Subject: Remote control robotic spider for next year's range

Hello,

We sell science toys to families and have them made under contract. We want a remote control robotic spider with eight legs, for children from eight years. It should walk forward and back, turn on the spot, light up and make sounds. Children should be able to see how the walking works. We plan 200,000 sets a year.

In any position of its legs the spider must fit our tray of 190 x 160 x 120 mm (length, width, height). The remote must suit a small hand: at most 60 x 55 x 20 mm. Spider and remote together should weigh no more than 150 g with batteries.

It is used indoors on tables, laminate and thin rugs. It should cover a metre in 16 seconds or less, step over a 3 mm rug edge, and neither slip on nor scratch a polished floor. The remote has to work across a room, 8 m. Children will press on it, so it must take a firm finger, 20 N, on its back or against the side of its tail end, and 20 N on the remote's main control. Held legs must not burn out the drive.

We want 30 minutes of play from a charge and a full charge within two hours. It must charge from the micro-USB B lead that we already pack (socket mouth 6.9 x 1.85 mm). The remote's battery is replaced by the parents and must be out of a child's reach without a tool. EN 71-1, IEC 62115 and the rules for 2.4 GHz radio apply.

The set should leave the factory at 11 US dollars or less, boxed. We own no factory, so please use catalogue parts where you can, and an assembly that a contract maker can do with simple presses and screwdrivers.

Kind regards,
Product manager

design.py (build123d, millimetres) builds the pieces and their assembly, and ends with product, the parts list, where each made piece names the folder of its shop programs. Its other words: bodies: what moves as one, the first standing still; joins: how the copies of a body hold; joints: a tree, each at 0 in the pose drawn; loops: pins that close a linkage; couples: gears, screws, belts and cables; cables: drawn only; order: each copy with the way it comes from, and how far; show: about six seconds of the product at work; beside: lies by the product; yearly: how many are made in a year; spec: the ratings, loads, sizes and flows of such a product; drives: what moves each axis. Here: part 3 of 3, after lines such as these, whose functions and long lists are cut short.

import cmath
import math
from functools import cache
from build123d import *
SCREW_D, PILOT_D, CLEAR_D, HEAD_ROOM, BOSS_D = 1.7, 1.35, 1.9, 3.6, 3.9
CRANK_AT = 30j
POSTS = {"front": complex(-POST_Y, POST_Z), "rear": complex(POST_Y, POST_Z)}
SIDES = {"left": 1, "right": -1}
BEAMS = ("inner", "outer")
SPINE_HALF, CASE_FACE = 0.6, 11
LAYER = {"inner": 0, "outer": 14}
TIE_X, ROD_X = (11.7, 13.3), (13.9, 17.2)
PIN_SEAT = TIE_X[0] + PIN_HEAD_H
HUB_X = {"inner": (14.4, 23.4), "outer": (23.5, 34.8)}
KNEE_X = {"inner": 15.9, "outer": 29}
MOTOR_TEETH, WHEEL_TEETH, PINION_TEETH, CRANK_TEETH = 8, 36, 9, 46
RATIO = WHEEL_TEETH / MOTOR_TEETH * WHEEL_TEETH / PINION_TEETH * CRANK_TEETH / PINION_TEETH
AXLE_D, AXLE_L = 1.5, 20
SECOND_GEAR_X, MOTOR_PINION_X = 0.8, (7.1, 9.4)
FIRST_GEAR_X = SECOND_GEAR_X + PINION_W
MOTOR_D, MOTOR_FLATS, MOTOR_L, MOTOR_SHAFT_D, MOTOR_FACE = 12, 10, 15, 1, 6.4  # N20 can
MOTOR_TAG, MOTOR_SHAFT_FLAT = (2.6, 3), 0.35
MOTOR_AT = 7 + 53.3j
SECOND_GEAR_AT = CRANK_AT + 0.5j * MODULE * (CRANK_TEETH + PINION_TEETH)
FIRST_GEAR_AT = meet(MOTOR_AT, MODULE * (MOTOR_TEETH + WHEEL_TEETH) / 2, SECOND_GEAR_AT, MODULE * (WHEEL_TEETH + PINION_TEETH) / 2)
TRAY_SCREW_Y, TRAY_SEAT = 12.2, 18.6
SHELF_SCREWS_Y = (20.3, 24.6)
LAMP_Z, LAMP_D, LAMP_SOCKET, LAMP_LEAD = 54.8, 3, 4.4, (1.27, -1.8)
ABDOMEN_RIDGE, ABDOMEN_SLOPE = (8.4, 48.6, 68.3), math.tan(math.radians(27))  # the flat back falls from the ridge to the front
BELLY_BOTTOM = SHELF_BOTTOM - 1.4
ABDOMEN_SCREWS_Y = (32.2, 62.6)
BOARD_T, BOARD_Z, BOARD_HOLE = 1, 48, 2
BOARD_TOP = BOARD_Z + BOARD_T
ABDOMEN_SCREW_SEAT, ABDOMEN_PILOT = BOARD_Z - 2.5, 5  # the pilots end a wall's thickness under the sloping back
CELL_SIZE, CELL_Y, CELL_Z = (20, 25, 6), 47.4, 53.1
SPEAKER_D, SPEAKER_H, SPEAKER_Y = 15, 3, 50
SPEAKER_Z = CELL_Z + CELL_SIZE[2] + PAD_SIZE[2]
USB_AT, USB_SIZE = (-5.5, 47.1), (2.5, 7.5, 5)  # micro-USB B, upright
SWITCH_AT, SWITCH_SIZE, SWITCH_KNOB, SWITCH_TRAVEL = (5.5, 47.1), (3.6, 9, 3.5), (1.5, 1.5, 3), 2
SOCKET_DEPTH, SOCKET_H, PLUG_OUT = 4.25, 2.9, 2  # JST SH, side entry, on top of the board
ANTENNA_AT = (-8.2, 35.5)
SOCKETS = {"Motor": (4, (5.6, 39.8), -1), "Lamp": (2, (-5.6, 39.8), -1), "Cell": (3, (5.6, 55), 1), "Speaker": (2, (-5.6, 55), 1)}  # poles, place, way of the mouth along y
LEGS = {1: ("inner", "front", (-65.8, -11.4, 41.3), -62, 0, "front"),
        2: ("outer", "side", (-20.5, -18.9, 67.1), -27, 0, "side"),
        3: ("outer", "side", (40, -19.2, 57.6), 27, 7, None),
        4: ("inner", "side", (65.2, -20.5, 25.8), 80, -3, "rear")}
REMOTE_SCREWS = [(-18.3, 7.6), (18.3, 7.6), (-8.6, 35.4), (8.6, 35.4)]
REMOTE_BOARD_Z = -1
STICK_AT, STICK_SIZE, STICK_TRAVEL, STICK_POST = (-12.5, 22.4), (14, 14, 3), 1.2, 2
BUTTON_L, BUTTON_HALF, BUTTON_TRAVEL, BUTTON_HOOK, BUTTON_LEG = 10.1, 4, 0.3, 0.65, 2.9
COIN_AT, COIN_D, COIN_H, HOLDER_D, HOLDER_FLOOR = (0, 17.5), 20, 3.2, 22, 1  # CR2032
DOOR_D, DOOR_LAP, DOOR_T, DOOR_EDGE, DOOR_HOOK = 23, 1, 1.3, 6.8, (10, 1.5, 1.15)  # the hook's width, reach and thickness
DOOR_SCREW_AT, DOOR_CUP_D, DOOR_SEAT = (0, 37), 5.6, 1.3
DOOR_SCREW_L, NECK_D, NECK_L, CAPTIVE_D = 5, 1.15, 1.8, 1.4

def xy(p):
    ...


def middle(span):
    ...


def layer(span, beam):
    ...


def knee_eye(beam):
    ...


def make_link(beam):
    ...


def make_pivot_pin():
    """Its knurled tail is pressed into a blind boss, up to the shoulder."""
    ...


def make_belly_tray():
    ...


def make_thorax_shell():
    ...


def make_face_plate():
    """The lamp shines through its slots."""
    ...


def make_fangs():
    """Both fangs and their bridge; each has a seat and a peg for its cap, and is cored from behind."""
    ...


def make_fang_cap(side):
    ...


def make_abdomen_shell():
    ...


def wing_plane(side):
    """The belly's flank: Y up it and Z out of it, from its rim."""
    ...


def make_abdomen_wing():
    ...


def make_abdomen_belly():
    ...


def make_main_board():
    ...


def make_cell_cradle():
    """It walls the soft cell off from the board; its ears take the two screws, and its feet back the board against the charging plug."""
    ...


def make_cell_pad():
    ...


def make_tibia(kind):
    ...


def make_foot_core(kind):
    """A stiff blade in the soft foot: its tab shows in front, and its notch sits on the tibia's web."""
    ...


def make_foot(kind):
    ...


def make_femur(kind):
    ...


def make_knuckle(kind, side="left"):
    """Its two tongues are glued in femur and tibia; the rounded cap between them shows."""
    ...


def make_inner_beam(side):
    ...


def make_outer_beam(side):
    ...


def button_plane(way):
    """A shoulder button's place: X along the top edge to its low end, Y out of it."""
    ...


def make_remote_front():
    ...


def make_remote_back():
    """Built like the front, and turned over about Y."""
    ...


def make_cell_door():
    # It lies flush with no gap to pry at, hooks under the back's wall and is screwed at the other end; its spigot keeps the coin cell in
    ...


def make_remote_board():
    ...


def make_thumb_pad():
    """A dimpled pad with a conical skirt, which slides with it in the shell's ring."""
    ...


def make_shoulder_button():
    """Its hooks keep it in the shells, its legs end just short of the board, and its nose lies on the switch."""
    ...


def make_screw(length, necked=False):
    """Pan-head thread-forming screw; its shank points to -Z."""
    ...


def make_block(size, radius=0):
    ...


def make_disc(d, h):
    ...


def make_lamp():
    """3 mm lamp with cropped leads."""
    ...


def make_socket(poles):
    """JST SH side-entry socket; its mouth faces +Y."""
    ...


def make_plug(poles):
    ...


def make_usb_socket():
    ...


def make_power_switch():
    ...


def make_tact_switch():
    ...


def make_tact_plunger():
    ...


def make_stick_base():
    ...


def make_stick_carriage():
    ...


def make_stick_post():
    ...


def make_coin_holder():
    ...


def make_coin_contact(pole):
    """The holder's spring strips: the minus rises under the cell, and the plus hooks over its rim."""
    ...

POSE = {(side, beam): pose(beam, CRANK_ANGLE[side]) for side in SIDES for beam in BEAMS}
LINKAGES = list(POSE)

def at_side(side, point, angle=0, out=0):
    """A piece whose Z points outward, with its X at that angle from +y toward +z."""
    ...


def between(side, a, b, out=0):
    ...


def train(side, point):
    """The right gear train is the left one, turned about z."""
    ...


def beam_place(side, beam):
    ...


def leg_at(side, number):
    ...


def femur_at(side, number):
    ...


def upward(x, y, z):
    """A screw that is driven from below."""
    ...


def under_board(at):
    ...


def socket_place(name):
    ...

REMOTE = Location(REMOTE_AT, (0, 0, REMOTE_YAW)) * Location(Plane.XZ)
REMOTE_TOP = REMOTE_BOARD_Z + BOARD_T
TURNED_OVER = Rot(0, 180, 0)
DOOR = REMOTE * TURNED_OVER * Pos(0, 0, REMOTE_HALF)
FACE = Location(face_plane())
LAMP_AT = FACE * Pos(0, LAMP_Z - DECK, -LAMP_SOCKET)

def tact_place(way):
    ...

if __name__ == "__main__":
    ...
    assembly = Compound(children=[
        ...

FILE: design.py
        *[between(s, POSE[s, "inner"]["front elbow"], POSE[s, "inner"]["front knee"]) * make_link("inner") for s in SIDES],  # Inner link
        *[between(s, POSE[s, "outer"]["front elbow"], POSE[s, "outer"]["front knee"]) * make_link("outer") for s in SIDES],  # Outer link
        *[at_side(s, POSE[s, b][end + " elbow"], 0, PIN_SEAT + LAYER[b]) * make_pivot_pin() for s, b in LINKAGES for end in POSTS],  # Pivot pin
        *[at_side(s, POSE[s, b][end + " knee"], 0, KNEE_X[b]) * make_pivot_pin() for s, b in LINKAGES for end in POSTS],  # Pivot pin
        beam_place("left", "inner") * make_inner_beam("left"),  # Left inner beam-1
        beam_place("left", "outer") * make_outer_beam("left"),  # Left outer beam-1
        beam_place("right", "inner") * make_inner_beam("right"),  # Right inner beam-1
        beam_place("right", "outer") * make_outer_beam("right"),  # Right outer beam-1
        *[femur_at(s, 1) * make_femur("front") for s in SIDES],  # Front femur
        *[femur_at(s, 2) * make_femur("side") for s in SIDES],  # Side femur
        *[femur_at(s, 4) * make_femur("rear") for s in SIDES],  # Hind femur
        leg_at("left", 1) * make_knuckle("front", "left"),  # Left front knuckle-1
        leg_at("right", 1) * make_knuckle("front", "right"),  # Right front knuckle-1
        *[leg_at(s, n) * make_knuckle("side") for s in SIDES for n in (2, 4)],  # Knuckle
        *[leg_at(s, 1) * make_tibia("front") for s in SIDES],  # Front tibia
        *[leg_at(s, 1) * make_foot("front") for s in SIDES],  # Front foot
        *[leg_at(s, 1) * make_foot_core("front") for s in SIDES],  # Front foot core
        *[leg_at(s, n) * make_tibia("side") for s in SIDES for n in (2, 3, 4)],  # Tibia
        *[leg_at(s, n) * make_foot("side") for s in SIDES for n in (2, 3, 4)],  # Foot
        *[leg_at(s, n) * make_foot_core("side") for s in SIDES for n in (2, 3, 4)],  # Foot core
        Location() * make_belly_tray(),  # Belly tray-1
        *[upward(0, y, TRAY_SEAT) * make_screw(5) for y in (-TRAY_SCREW_Y, TRAY_SCREW_Y)],  # Tray screw
        Location() * make_thorax_shell(),  # Thorax shell-1
        FACE * make_face_plate(),  # Face plate-1
        LAMP_AT * make_lamp(),  # Face lamp-1
        Location() * make_fangs(),  # Fangs-1
        Location() * make_fang_cap("left"),  # Left fang cap-1
        Location() * make_fang_cap("right"),  # Right fang cap-1
        Location() * make_abdomen_belly(),  # Abdomen belly-1
        *[Location(wing_plane(s)) * make_abdomen_wing() for s in SIDES],  # Abdomen wing
        Location() * make_abdomen_shell(),  # Abdomen shell-1
        upward(0, SHELF_SCREWS_Y[0], BELLY_BOTTOM) * make_screw(12),  # Thorax screw-1
        upward(0, SHELF_SCREWS_Y[1], BELLY_BOTTOM) * make_screw(5),  # Shelf screw-1
        *[upward(0, y, ABDOMEN_SCREW_SEAT) * make_screw(12) for y in ABDOMEN_SCREWS_Y],  # Abdomen screw
        Pos(0, 0, BOARD_Z) * make_main_board(),  # Main board-1
        under_board(USB_AT) * Rot(0, 0, 180) * make_usb_socket(),  # Charging socket-1
        under_board(SWITCH_AT) * make_power_switch(),  # Power switch-1
        under_board(SWITCH_AT) * Pos(0, -SWITCH_TRAVEL / 2, 1.55) * make_block((*SWITCH_KNOB[:2], SWITCH_KNOB[2] + 1.95)),  # Power switch knob-1
        socket_place("Motor") * make_socket(4),  # Motor socket-1
        socket_place("Motor") * make_plug(4),  # Motor plug-1
        socket_place("Cell") * make_socket(3),  # Cell socket-1
        socket_place("Cell") * make_plug(3),  # Cell plug-1
        socket_place("Lamp") * make_socket(2),  # Lamp socket-1
        socket_place("Lamp") * make_plug(2),  # Lamp plug-1
        socket_place("Speaker") * make_socket(2),  # Speaker socket-1
        socket_place("Speaker") * make_plug(2),  # Speaker plug-1
        Location() * make_cell_cradle(),  # Cell cradle-1
        Pos(0, CELL_Y, CELL_Z) * make_block(CELL_SIZE, 1.8),  # Cell-1
        Pos(0, CELL_Y, CELL_Z + CELL_SIZE[2]) * make_cell_pad(),  # Cell pad-1
        Pos(0, SPEAKER_Y, SPEAKER_Z) * make_disc(SPEAKER_D, SPEAKER_H),  # Speaker-1
        REMOTE * make_remote_front(),  # Remote front-1
        REMOTE * TURNED_OVER * make_remote_back(),  # Remote back-1
        REMOTE * Pos(0, 0, REMOTE_BOARD_Z) * make_remote_board(),  # Remote board-1
        *[REMOTE * Pos(*at, REMOTE_BOARD_Z - 1.4) * TURNED_OVER * make_screw(6) for at in REMOTE_SCREWS],  # Remote screw
        REMOTE * Pos(*STICK_AT) * make_thumb_pad(),  # Thumb pad-1
        REMOTE * Pos(*STICK_AT, REMOTE_TOP) * make_stick_base(),  # Stick base-1
        REMOTE * Pos(*STICK_AT, REMOTE_TOP) * make_stick_carriage(),  # Stick carriage-1
        REMOTE * Pos(*STICK_AT, REMOTE_TOP) * make_stick_post(),  # Stick post-1
        *[REMOTE * Location(button_plane(way)) * make_shoulder_button() for way in (-1, 1)],  # Shoulder button
        *[tact_place(way) * make_tact_switch() for way in (-1, 1)],  # Shoulder switch
        *[tact_place(way) * make_tact_plunger() for way in (-1, 1)],  # Shoulder switch plunger
        REMOTE * Pos(*COIN_AT, REMOTE_BOARD_Z) * TURNED_OVER * make_coin_holder(),  # Coin cell holder-1
        REMOTE * Pos(*COIN_AT, REMOTE_BOARD_Z) * TURNED_OVER * make_coin_contact("plus"),  # Plus contact-1
        REMOTE * Pos(*COIN_AT, REMOTE_BOARD_Z) * TURNED_OVER * make_coin_contact("minus"),  # Minus contact-1
        REMOTE * Pos(*COIN_AT, REMOTE_BOARD_Z - HOLDER_FLOOR) * TURNED_OVER * make_disc(COIN_D, COIN_H),  # Coin cell-1
        DOOR * make_cell_door(),  # Cell door-1
        DOOR * Pos(*DOOR_SCREW_AT, -DOOR_SEAT) * make_screw(DOOR_SCREW_L, necked=True),  # Door screw-1
    ])


# ================================================================ product
def copies(piece, count):
    return [f"{piece}-{k + 1}" for k in range(count)]


def made(material, finish, *names):
    return {name: {"folder": name.lower().replace(" ", "_"), "material": material, "finish": finish} for name in names}


def bought(what, finish, material, grams, *names):
    return {name: {"bought": what, "finish": finish, "material": material, "grams": grams} for name in names}


def on_axis(side, point, out):
    return [SIDES[side] * out, *xy(point)]


def hinge(name, on, moves, at, **more):
    return {"name": name, "type": "hinge", "on": on, "moves": moves, "at": at, "axis": [1, 0, 0], **more}


def put(*names, way, travel=30):
    return {"put": list(names), "from": list(way), "travel": travel}


def way_in(place, local):
    return [round(v, 4) for v in (place * Pos(*local)).position - place.position]


def point_in(place, local):
    return list((place * Pos(*local)).position)


def leg_copies(side, number):
    k = list(SIDES).index(side)
    if number == 1:
        return {"tibia": f"Front tibia-{k + 1}", "foot": f"Front foot-{k + 1}", "core": f"Front foot core-{k + 1}",
                "knuckle": f"{side.title()} front knuckle-1", "femur": f"Front femur-{k + 1}"}
    n = 3 * k + number - 1
    leg = {"tibia": f"Tibia-{n}", "foot": f"Foot-{n}", "core": f"Foot core-{n}"}
    if LEGS[number][5]:
        leg |= {"knuckle": f"Knuckle-{2 * k + number // 2}", "femur": f"{'Side' if number == 2 else 'Hind'} femur-{k + 1}"}
    return leg


RED, SMOKE, BLACK = "#e5352b plastic", "#3d3d42 plastic", "#1c1c1f plastic"
UP, DOWN, AHEAD = (0, 0, 1), (0, 0, -1), (0, -1, 0)
FINGER = 20  # N, a firm push; the toy has no payload
MOTOR_RPM, MOTOR_OHMS, SPEAKER_OHMS, EFFICIENCY = 16000, 9, 32, 0.9 ** 3
MOTOR = f"N20 brushed DC motor 3.7 V 0.3 W, {MOTOR_RPM} rpm, {MOTOR_OHMS} ohm, with suppression capacitor"
VOLTS, SHUNT_OHMS = 3.7, 0.1
MOTOR_RATED, MOTOR_PEAK = 0.00022, 0.00182 * VOLTS / (MOTOR_OHMS + SHUNT_OHMS)  # N m; the peak is at stall
SCREWS = {"Case screw": 8, "Crank screw": 6, "Post screw": 5, "Tray screw": 5, "Thorax screw": 12, "Shelf screw": 5, "Abdomen screw": 12, "Remote screw": 6}

pieces = {
    **made("PC", "clear", "Gear case", "Belly tray", "Inner crank", "Outer crank", "Inner rocker", "Outer rocker", "Tie", "Inner link", "Outer link",
           *(f"{side.title()} {beam} {what}" for side, beam in LINKAGES for what in ("rod", "beam")), "Remote front", "Remote back", "Cell door"),
    **made("PC", SMOKE, "Spine", "Abdomen belly", "Front femur", "Side femur", "Hind femur", "Front tibia", "Tibia", "Front foot core", "Foot core"),
    **made("ABS", SMOKE, "Thorax shell", "Abdomen shell"),
    **made("ABS", RED, "Left front knuckle", "Right front knuckle", "Knuckle", "Fangs", "Thumb pad", "Shoulder button"),
    **made("ABS", BLACK, "Left fang cap", "Right fang cap", "Cell cradle"),
    **made("ABS", "#a9abb8 plastic", "Face plate"),
    **made("PC", RED, "Abdomen wing"),
    **made("TPU", RED, "Front foot", "Foot"),
    **made("acetal (POM)", BLACK, "Compound gear"),
    **made("PA6", "#6f6c69 plastic", "Motor pinion", "Crank gear"),
    **made("cold-heading steel C10C", "nickel", "Pivot pin"),
    **made("FR4", BLACK, "Main board", "Remote board"),
    **made("foam", "black foam", "Cell pad"),
    **{name: {"bought": f"TAPPING {SCREW_D}x{length}"} for name, length in SCREWS.items()},
    "Door screw": {"bought": f"captive screw {SCREW_D} x {DOOR_SCREW_L}, thread-forming, cross pan head, necked", "finish": "nickel", "material": "steel", "grams": 0.13,
                   "threads": [{"male": True, "d": SCREW_D, "pitch": -0.64, "from": [0, 0, -NECK_L], "to": [0, 0, -DOOR_SCREW_L]}]},
    "Post washer": {"bought": "ISO7089 M2"},
    "Axle": {"bought": f"ISO2338 {AXLE_D}x{AXLE_L}"},
    **bought(MOTOR, "zinc steel", "steel", 5.9, "Motor can"),
    **bought(MOTOR, "steel", "steel", 0.1, "Motor shaft"),
    **bought("lithium polymer cell 602025, 3.7 V 250 mAh, with protection circuit and thermistor", "aluminium", "lithium polymer", 6, "Cell"),
    **bought(f"speaker {SPEAKER_D} mm, {SPEAKER_OHMS} ohm 0.5 W", BLACK, "steel", 1.3, "Speaker"),
    **bought("red LED 3 mm, 2 V 20 mA, leads cropped", RED, "epoxy", 0.1, "Face lamp"),
    **bought("micro-USB B socket, upright, 5 V 1 A", "nickel", "brass", 0.4, "Charging socket"),
    **bought("slide switch SPDT 6 V 2 A", "nickel", "steel", 0.3, "Power switch"),
    **bought("slide switch SPDT 6 V 2 A", BLACK, "PA6", 0.05, "Power switch knob"),
    **{f"{name} {part}": {"bought": f"JST SH {part}, {poles} poles, 1 A", "finish": "white plastic", "material": "PA6", "grams": 0.06}
       for name, (poles, _, _) in SOCKETS.items() for part in ("socket", "plug")},
    **bought("two-axis slide potentiometer 10 k, spring centred", BLACK, "PA6", 0.4, "Stick base", "Stick carriage", "Stick post"),
    **bought("side-push tactile switch EVQPUJ, 12 V 50 mA, 1.6 N, travel 0.3", BLACK, "PA6", 0.03, "Shoulder switch", "Shoulder switch plunger"),
    **bought("CR2032 holder with spring contacts", BLACK, "PA6", 0.8, "Coin cell holder"),
    **{name: {**bought("CR2032 holder with spring contacts", "nickel", "phosphor bronze", grams, name)[name], "flexible": True}
       for name, grams in (("Plus contact", 0.035), ("Minus contact", 0.06))},
    **bought("CR2032 coin cell 3 V 220 mAh", "nickel", "steel", 3, "Coin cell"),
}

bodies, joints, loops, couples, joins, drives = {"frame": ["Spine-1"]}, [], [], [], [], []
motor_steps, gear_steps, linkage_steps = [], [], []
for k, side in enumerate(SIDES):
    n, out, crank = k + 1, (SIDES[side], 0, 0), f"{side} crank"
    can, shaft, pinion, case = f"Motor can-{n}", f"Motor shaft-{n}", f"Motor pinion-{n}", f"Gear case-{n}"
    first, second, wheel = f"Compound gear-{n}", f"Compound gear-{n + 2}", f"Crank gear-{n}"
    bodies |= {crank: [f"Inner crank-{n}", wheel, f"Outer crank-{n}", f"Crank screw-{n}"],
               f"{side} second gear": [second], f"{side} first gear": [first], f"{side} rotor": [shaft, pinion]}
    joints += [hinge(crank, "frame", crank, on_axis(side, CRANK_AT, CASE_FACE - 1.5)),
               hinge(f"{side} second gear", "frame", f"{side} second gear", on_axis(side, SECOND_GEAR_AT, SECOND_GEAR_X + 2.5)),
               hinge(f"{side} first gear", "frame", f"{side} first gear", on_axis(side, train(side, FIRST_GEAR_AT), FIRST_GEAR_X + 2.5)),
               hinge(f"{side} rotor", "frame", f"{side} rotor", on_axis(side, train(side, MOTOR_AT), 0))]
    couples += [{"follows": f"{side} second gear", "drive": crank, "ratio": -CRANK_TEETH / PINION_TEETH, "between": [second, wheel]},
                {"follows": f"{side} first gear", "drive": f"{side} second gear", "ratio": -WHEEL_TEETH / PINION_TEETH, "between": [first, second]},
                {"follows": f"{side} rotor", "drive": f"{side} first gear", "ratio": -WHEEL_TEETH / MOTOR_TEETH, "between": [pinion, first]}]
    # The speed is without load; the rated torque leaves 70 % of it
    drives += [{"joint": crank, "by": [can, shaft], "rated": round(MOTOR_RATED * RATIO * EFFICIENCY, 3), "peak": round(MOTOR_PEAK * RATIO * EFFICIENCY, 3),
                "speed": round(6 * MOTOR_RPM / RATIO), "brake": False}]
    joins += [[can, "Spine-1", "press"], [pinion, shaft, "press"], [f"Inner crank-{n}", wheel, "press"], [f"Outer crank-{n}", f"Inner crank-{n}", "press"]]
    inward = (-SIDES[side], 0, 0)
    motor_steps += [{"group": f"{side} motor", "steps": [{"put": [can, shaft]}, put(pinion, way=out, travel=5)]}, put(f"@{side} motor", way=inward)]
    # One side is geared and closed with the spine lying flat; it then lies on that case for the other
    gear_steps += [put(wheel, way=out), put(second, way=out), put(first, way=out), put(case, way=out)]
    for i, beam in enumerate(BEAMS):
        name, p, m = f"{side} {beam}", POSE[side, beam], 2 * k + i
        frame, rod, link, tie = f"{name.capitalize()} beam-1", f"{name.capitalize()} rod-1", f"{beam.title()} link-{n}", f"Tie-{m + 1}"
        rockers = {end: f"{beam.title()} rocker-{2 * k + e + 1}" for e, end in enumerate(POSTS)}
        elbow_pins = {end: f"Pivot pin-{2 * m + e + 1}" for e, end in enumerate(POSTS)}
        knee_pins = [f"Pivot pin-{2 * m + e + 9}" for e in (0, 1)]
        legs = {number: leg_copies(side, number) for number in LEGS if LEGS[number][0] == beam}
        eye, knee = middle(layer(ROD_X, beam)), middle(knee_eye(beam))
        bodies |= {**{f"{name} {end} rocker": [rockers[end], elbow_pins[end]] for end in POSTS}, f"{name} rod": [rod], f"{name} link": [link], f"{name} tie": [tie],
                   f"{name} beam": [frame, *knee_pins, *(copy for leg in legs.values() for copy in leg.values())]}
        joints += [*(hinge(f"{name} {end} post", "frame", f"{name} {end} rocker", on_axis(side, POSTS[end], middle(HUB_X[beam]))) for end in POSTS),
                   hinge(f"{name} rear elbow", f"{name} rear rocker", f"{name} rod", on_axis(side, p["rear elbow"], eye)),
                   hinge(f"{name} front elbow", f"{name} front rocker", f"{name} link", on_axis(side, p["front elbow"], eye)),
                   hinge(f"{name} tie", f"{name} front rocker", f"{name} tie", on_axis(side, p["front elbow"], middle(layer(TIE_X, beam)))),
                   hinge(f"{name} knee", f"{name} rod", f"{name} beam", on_axis(side, p["rear knee"], knee))]
        loops += [{"between": [f"{name} rod", crank], "at": on_axis(side, p["pin"], eye), "axis": [1, 0, 0]},
                  {"between": [f"{name} tie", f"{name} rear rocker"], "at": on_axis(side, p["rear elbow"], middle(layer(TIE_X, beam))), "axis": [1, 0, 0]},
                  {"between": [f"{name} link", f"{name} beam"], "at": on_axis(side, p["front knee"], knee), "axis": [1, 0, 0]}]
        joins += [*([elbow_pins[end], rockers[end], "press"] for end in POSTS), *([pin, frame, "press"] for pin in knee_pins)]
        steps = [{"put": [frame]}, put(rod, link, way=inward), put(*knee_pins, way=inward), put(*rockers.values(), way=out, travel=8),
                 put(tie, way=inward), put(*elbow_pins.values(), way=inward)]
        for number, leg in legs.items():
            behind = way_in(leg_at(side, number), (-1, 0, 0))
            joins += [[leg["foot"], leg["core"], "overmould"], [leg["core"], leg["tibia"], "glue"]]
            shin = [{"put": [leg["tibia"]]}, {"group": f"{side} foot {number}", "steps": [{"put": [leg["core"]]}, put(leg["foot"], way=behind, travel=20)]},
                    put(f"@{side} foot {number}", way=behind, travel=20)]
            if "femur" in leg:
                joins += [[leg["knuckle"], leg["tibia"], "glue"], [leg["knuckle"], leg["femur"], "glue"], [leg["femur"], frame, "glue"]]
                shin += [put(leg["knuckle"], way=behind, travel=15), put(leg["femur"], way=way_in(leg_at(side, number), UP), travel=20)]
            if number in (1, 3):
                joins += [[leg["tibia"], frame, "glue"]]
            steps += [{"group": f"{side} leg {number}", "steps": shin},
                      put(f"@{side} leg {number}", way=way_in(leg_at(side, number), UP if "femur" in leg else (1, 0, 0)))]
        linkage_steps += [{"group": f"{name} legs", "steps": steps}, put(f"@{name} legs", way=out, travel=60)]
        if beam == "inner":
            linkage_steps += [put(f"Outer crank-{n}", way=out), put(f"Crank screw-{n}", way=out)]
    linkage_steps += [put(f"Post washer-{2 * k + 1}", f"Post washer-{2 * k + 2}", way=out, travel=5), put(f"Post screw-{2 * k + 1}", f"Post screw-{2 * k + 2}", way=out, travel=10)]

# The hand's controls. Springs in the bought units, named as holders, centre the stick and return the buttons;
# a button only lies on its plunger, and is counted to the same body
TO_USER, AWAY = way_in(REMOTE, (0, 0, 1)), way_in(REMOTE, (0, 0, -1))
STICK = point_in(REMOTE, (*STICK_AT, REMOTE_TOP + 2))
bodies |= {"switch knob": ["Power switch knob-1"], "stick carriage": ["Stick carriage-1"], "thumb pad": ["Stick post-1", "Thumb pad-1"],
           "sound button": ["Shoulder button-1", "Shoulder switch plunger-1"], "light button": ["Shoulder button-2", "Shoulder switch plunger-2"]}
joints += [{"name": "power", "type": "slide", "on": "frame", "moves": "switch knob", "at": [*SWITCH_AT, BOARD_Z - 2.5], "axis": [0, 1, 0],
            "range": [0, SWITCH_TRAVEL], "holds_by": ["Power switch-1", "Power switch knob-1"]},
           {"name": "go", "type": "slide", "on": "frame", "moves": "stick carriage", "at": STICK, "axis": [0, 0, 1],
            "range": [-STICK_TRAVEL, STICK_TRAVEL], "holds_by": ["Stick base-1", "Stick carriage-1"]},
           {"name": "steer", "type": "slide", "on": "stick carriage", "moves": "thumb pad", "at": STICK, "axis": way_in(REMOTE, (1, 0, 0)),
            "range": [-STICK_TRAVEL, STICK_TRAVEL], "holds_by": ["Stick carriage-1", "Stick post-1"]},
           *({"name": name, "type": "slide", "on": "frame", "moves": f"{name} button", "at": point_in(tact_place(way), (0, 1, 0)), "axis": way_in(tact_place(way), (0, -1, 0)),
              "range": [0, BUTTON_TRAVEL], "holds_by": [f"Shoulder switch-{n}", f"Shoulder switch plunger-{n}"]} for name, way, n in (("sound", -1, 1), ("light", 1, 2)))]
FANG_CAPS = ["Left fang cap-1", "Right fang cap-1"]
ON_MAIN_BOARD = ["Charging socket-1", "Power switch-1", *(f"{name} socket-1" for name in SOCKETS)]
ON_REMOTE_BOARD = ["Stick base-1", *copies("Shoulder switch", 2), "Plus contact-1", "Minus contact-1"]
# Glue is solvent cement on the mouldings and adhesive on the foam pad. The plugs are held by friction and pull out by hand
joins += [*([axle, "Spine-1", "press"] for axle in copies("Axle", 3)), ["Fangs-1", "Spine-1", "glue"], *([cap, "Fangs-1", "glue"] for cap in FANG_CAPS),
          *([wing, "Abdomen belly-1", "glue"] for wing in copies("Abdomen wing", 2)),
          ["Face plate-1", "Thorax shell-1", "glue"], ["Face lamp-1", "Face plate-1", "glue"],
          ["Speaker-1", "Abdomen shell-1", "glue"], ["Cell pad-1", "Cell-1", "glue"],
          *([part, "Main board-1", "solder"] for part in ON_MAIN_BOARD), *([f"{name} plug-1", f"{name} socket-1", "press"] for name in SOCKETS),
          *([part, "Remote board-1", "solder"] for part in ON_REMOTE_BOARD), ["Thumb pad-1", "Stick post-1", "press"]]

remote_steps = [
    {"put": ["Remote front-1"]}, put(*copies("Shoulder button", 2), way=AWAY),
    {"group": "remote electronics", "steps": [{"put": ["Remote board-1"]}, put("Stick base-1", "Stick carriage-1", "Stick post-1", way=TO_USER, travel=10),
                                              put("Thumb pad-1", way=TO_USER, travel=10),
                                              *(put(f"Shoulder switch-{n}", f"Shoulder switch plunger-{n}", way=TO_USER, travel=10) for n in (1, 2)),
                                              put("Coin cell holder-1", "Plus contact-1", "Minus contact-1", way=AWAY, travel=10)]}, put("@remote electronics", way=AWAY),
    put("Remote back-1", way=AWAY), put(*copies("Remote screw", 4), way=AWAY, travel=15), put("Coin cell-1", way=AWAY, travel=10),
    {"put": ["Cell door-1"], "turn": {"at": point_in(DOOR, (0, DOOR_EDGE, -DOOR_T)), "axis": way_in(DOOR, (1, 0, 0)), "angle": 8},
     "path": [way_in(DOOR, (0, 1.6, 0.22)), way_in(DOOR, (0, 0, 10))]},
    put("Door screw-1", way=AWAY, travel=10),
]
order = [
    {"put": ["Spine-1"]}, put(*copies("Axle", 3), way=(1, 0, 0)), *motor_steps, *gear_steps,
    *(put(f"{piece}-{k + 1}", way=(way, 0, 0)) for piece in ("Case screw", "Inner crank") for k, way in enumerate(SIDES.values())),
    {"group": "jaws", "steps": [{"put": ["Fangs-1"]}, put(*FANG_CAPS, way=AHEAD, travel=5)]}, put("@jaws", way=AHEAD),
    {"group": "head", "steps": [{"put": ["Thorax shell-1"]}, put("Face plate-1", way=way_in(FACE, UP), travel=8), put("Face lamp-1", way=way_in(FACE, DOWN), travel=8)]}, put("@head", way=UP),
    {"group": "belly", "steps": [{"put": ["Abdomen belly-1"]}, *(put(f"Abdomen wing-{k + 1}", way=way_in(Location(wing_plane(s)), UP), travel=5) for k, s in enumerate(SIDES))]},
    put("@belly", way=(0, 1, 0)), put("Thorax screw-1", "Shelf screw-1", way=DOWN, travel=15),
    {"group": "electronics", "steps": [{"put": ["Main board-1"]}, put(*(f"{name} socket-1" for name in SOCKETS), way=UP, travel=10),
                                       put("Charging socket-1", way=DOWN, travel=10), put("Power switch-1", "Power switch knob-1", way=DOWN, travel=10)]}, put("@electronics", way=UP),
    # The sockets now lie open. Cell and shell with speaker wait beside the belly on their long leads while they are plugged in.
    *({"put": [f"{name} plug-1"], "path": [[0, 3.2 * way, 0], [0, 0, 10]]} for name, (_, _, way) in SOCKETS.items()),
    put("Cell cradle-1", way=UP, travel=15),
    {"group": "padded cell", "steps": [{"put": ["Cell-1"]}, put("Cell pad-1", way=UP, travel=5)]}, put("@padded cell", way=UP, travel=10),
    {"group": "back", "steps": [{"put": ["Abdomen shell-1"]}, put("Speaker-1", way=DOWN)]}, put("@back", way=UP, travel=15),
    put(*copies("Abdomen screw", 2), way=DOWN, travel=15),
    *linkage_steps,
    put("Belly tray-1", way=DOWN), put(*copies("Tray screw", 2), way=DOWN, travel=10),
    {"group": "remote", "steps": remote_steps}, put("@remote", way=UP),
]


def wire(d, colour, *points):
    """A lead on the frame that runs smoothly through the points."""
    p = [Vector(q) for q in points]
    ways = [((b - a).normalized() + (c - b).normalized()).normalized() for a, b, c in zip(p, p[1:], p[2:])]
    ways = [(p[1] - p[0]).normalized(), *ways, (p[-1] - p[-2]).normalized()]
    return {"d": d, "finish": f"{colour} rubber", "through": [["frame", list(q), list(way)] for q, way in zip(p, ways)]}


def pole(socket, k, out=0):
    """Where lead k enters a plug, or a point that far before it."""
    poles, (x, y), way = SOCKETS[socket]
    return x + k - (poles - 1) / 2, y + way * (SOCKET_DEPTH / 2 + PLUG_OUT + out), BOARD_TOP + SOCKET_H / 2


def astern(x, lift):
    """From over the motors, down behind the gear cases and through the notch in the belly's front."""
    return (x, 13, 60.3 + lift), (x, 19.6 + lift, 56), (x, 21.2 - lift, 51), (x, 24.6, 49.3 - lift), (x, 29.5, 49.3 - lift)


# Supply rails and loads
#   USB 5 V, 0.25 A: Charging socket -> charger U3 -> Cell plug (plus, minus, thermistor).
#   Cell 3.7 V, 0.9 A peak: Cell plug -> Power switch -> H-bridges Q2 to Q9 -> Motor plug, poles 1 and 2 to the right motor, 3 and 4 to the left.
#   The bridges bear 0.6 A, and a stalled motor draws 0.4 A. The controller reads the motors' current at a shunt; the cell's protection cuts off a short.
#   3.0 V, 0.1 A: regulator U4 -> controller U1 and radio U2; U1 drives both lamps (Lamp plug, and one under the board) and the speaker (Q1, Speaker plug).
#   The Power switch cuts drives and logic; the cell charges with it off. The remote runs on its coin cell, 3 V, 15 mA.
#   The firmware, which must never switch both legs of a bridge low, and stop the motors when the signal is lost or the shunt shows a stall for a second, is not part of this design.
TAG_X, TAG_Z = MOTOR_L - MOTOR_FACE + 0.4, MOTOR_AT.imag + MOTOR_TAG[1] + 0.2
CELL_END, SPEAKER_FRONT = CELL_Y + CELL_SIZE[1] / 2, SPEAKER_Y - SPEAKER_D / 2
cables = []
for k, (way, colour) in enumerate(((-1, "red"), (1, "black"))):
    x, y, apart = 5 + 0.45 * way, way * MOTOR_TAG[0], 0.3 * way
    right, left, lead = y - MOTOR_AT.real, y + MOTOR_AT.real, way * LAMP_LEAD[0]
    cables += [wire(0.7, colour, (TAG_X, right, TAG_Z), (TAG_X, right + 0.4, 58.6), (x + 1.4, right + 3.6, 60.5), (x, 6, 60.8), *astern(x, 0.45), pole("Motor", k, 1.8), pole("Motor", k)),
               wire(0.7, colour, (-TAG_X, left, TAG_Z), (-TAG_X, left, 58.6), (-5.5, left + 0.3, 61.2), (0, left + 1.2, 61.2), *astern(x, -0.45)[k:], pole("Motor", k + 2, 1.8), pole("Motor", k + 2)),
               wire(0.5, colour, point_in(LAMP_AT, (lead, 0, LAMP_LEAD[1])), (lead, -14.6, 55.8), (lead - 1, -13, 59.3), (-x + 1, -7, 60.3), *astern(-x, 0), pole("Lamp", 1 - k, 1.8), pole("Lamp", 1 - k)),
               wire(0.5, colour, (apart, SPEAKER_FRONT, 61.3), (apart - 0.6, SPEAKER_FRONT - 2.1 - apart, 61.2), (-5, 40.2 - apart, 61), (-8.2, 40.4 - apart, 60.95),
                    (-10.1, 39.6 - apart, 58.85), (-10.55, 36.3 - apart, 57 + apart / 2), (-10.6, 35.1 - apart, 54.8), (-11.6, 35.9, 53.6 + apart), (-12.1, 38, 53.2 + apart),
                    (-12, 46, 53 + apart), (-12, 56, 51.6 + apart), (-9.4, 61.2, 50.8 + apart), (-7.2, 62.2 + apart, 50.6), pole("Speaker", k, 1.4), pole("Speaker", k))]
for k, colour in enumerate(("white", "black", "red")):
    x, off = pole("Cell", k)[0], k - 1
    cables += [wire(0.7, colour, (-x, CELL_END, 55.7), (-x, CELL_END + 1.5, 56.6), (-x, CELL_END + 1.3, 59.5), (0.8 - x, CELL_END - 0.3, 61.2 + 0.7 * off), (0, CELL_END - 0.4, 62 + 0.8 * off),
                    (x - 0.8, CELL_END - 0.3, 61.2 + 0.7 * off), (x, CELL_END + 1.4, 58), (x, CELL_END + 2.8, 53), pole("Cell", k, 2), pole("Cell", k))]
# The antenna, a quarter wave of wire, leaves the cell and the board's copper behind and stands up in the thorax
cables += [wire(0.6, "white", (*ANTENNA_AT, BOARD_TOP), (ANTENNA_AT[0], ANTENNA_AT[1] - 0.6, BOARD_TOP + 1), (-6.4, 31, 49.9), (-6.3, 26, 49.6), (-6.3, 22, 50.4), (-6.4, 18.8, 55), (-5.8, 16.4, 60), (-4, 13, 62.4))]

product = {
    "name": "Radio-controlled walking spider",
    "yearly": 200000,
    "pieces": pieces, "bodies": bodies, "joins": joins, "joints": joints, "loops": loops, "couples": couples, "drives": drives, "cables": cables, "order": order,
    "beside": ["Remote front-1"],
    "show": [{"move": {"power": SWITCH_TRAVEL, "light": BUTTON_TRAVEL}, "seconds": 0.3},
             {"light": True, "seconds": 0.2},
             {"move": {"light": 0, "go": STICK_TRAVEL}, "seconds": 0.3},
             {"move": {"left crank": -990, "right crank": -990}, "seconds": 3, "steady": True},
             {"move": {"go": 0, "steer": STICK_TRAVEL}, "seconds": 0.2},
             {"move": {"left crank": -1620, "right crank": -360}, "seconds": 2, "steady": True},
             {"move": {"steer": 0, "sound": BUTTON_TRAVEL}, "seconds": 0.3}],
    "spec": {"grams": 131, "volts": VOLTS,
             "loads": [{"on": "Abdomen shell-1", "newtons": FINGER, "way": list(DOWN), "at": [0, *ABDOMEN_RIDGE[1:]]},
                       {"on": "Abdomen belly-1", "newtons": FINGER, "way": [-1, 0, 0], "at": [15, 55, 50]},
                       {"on": "Thumb pad-1", "newtons": FINGER, "way": AWAY}]},
}
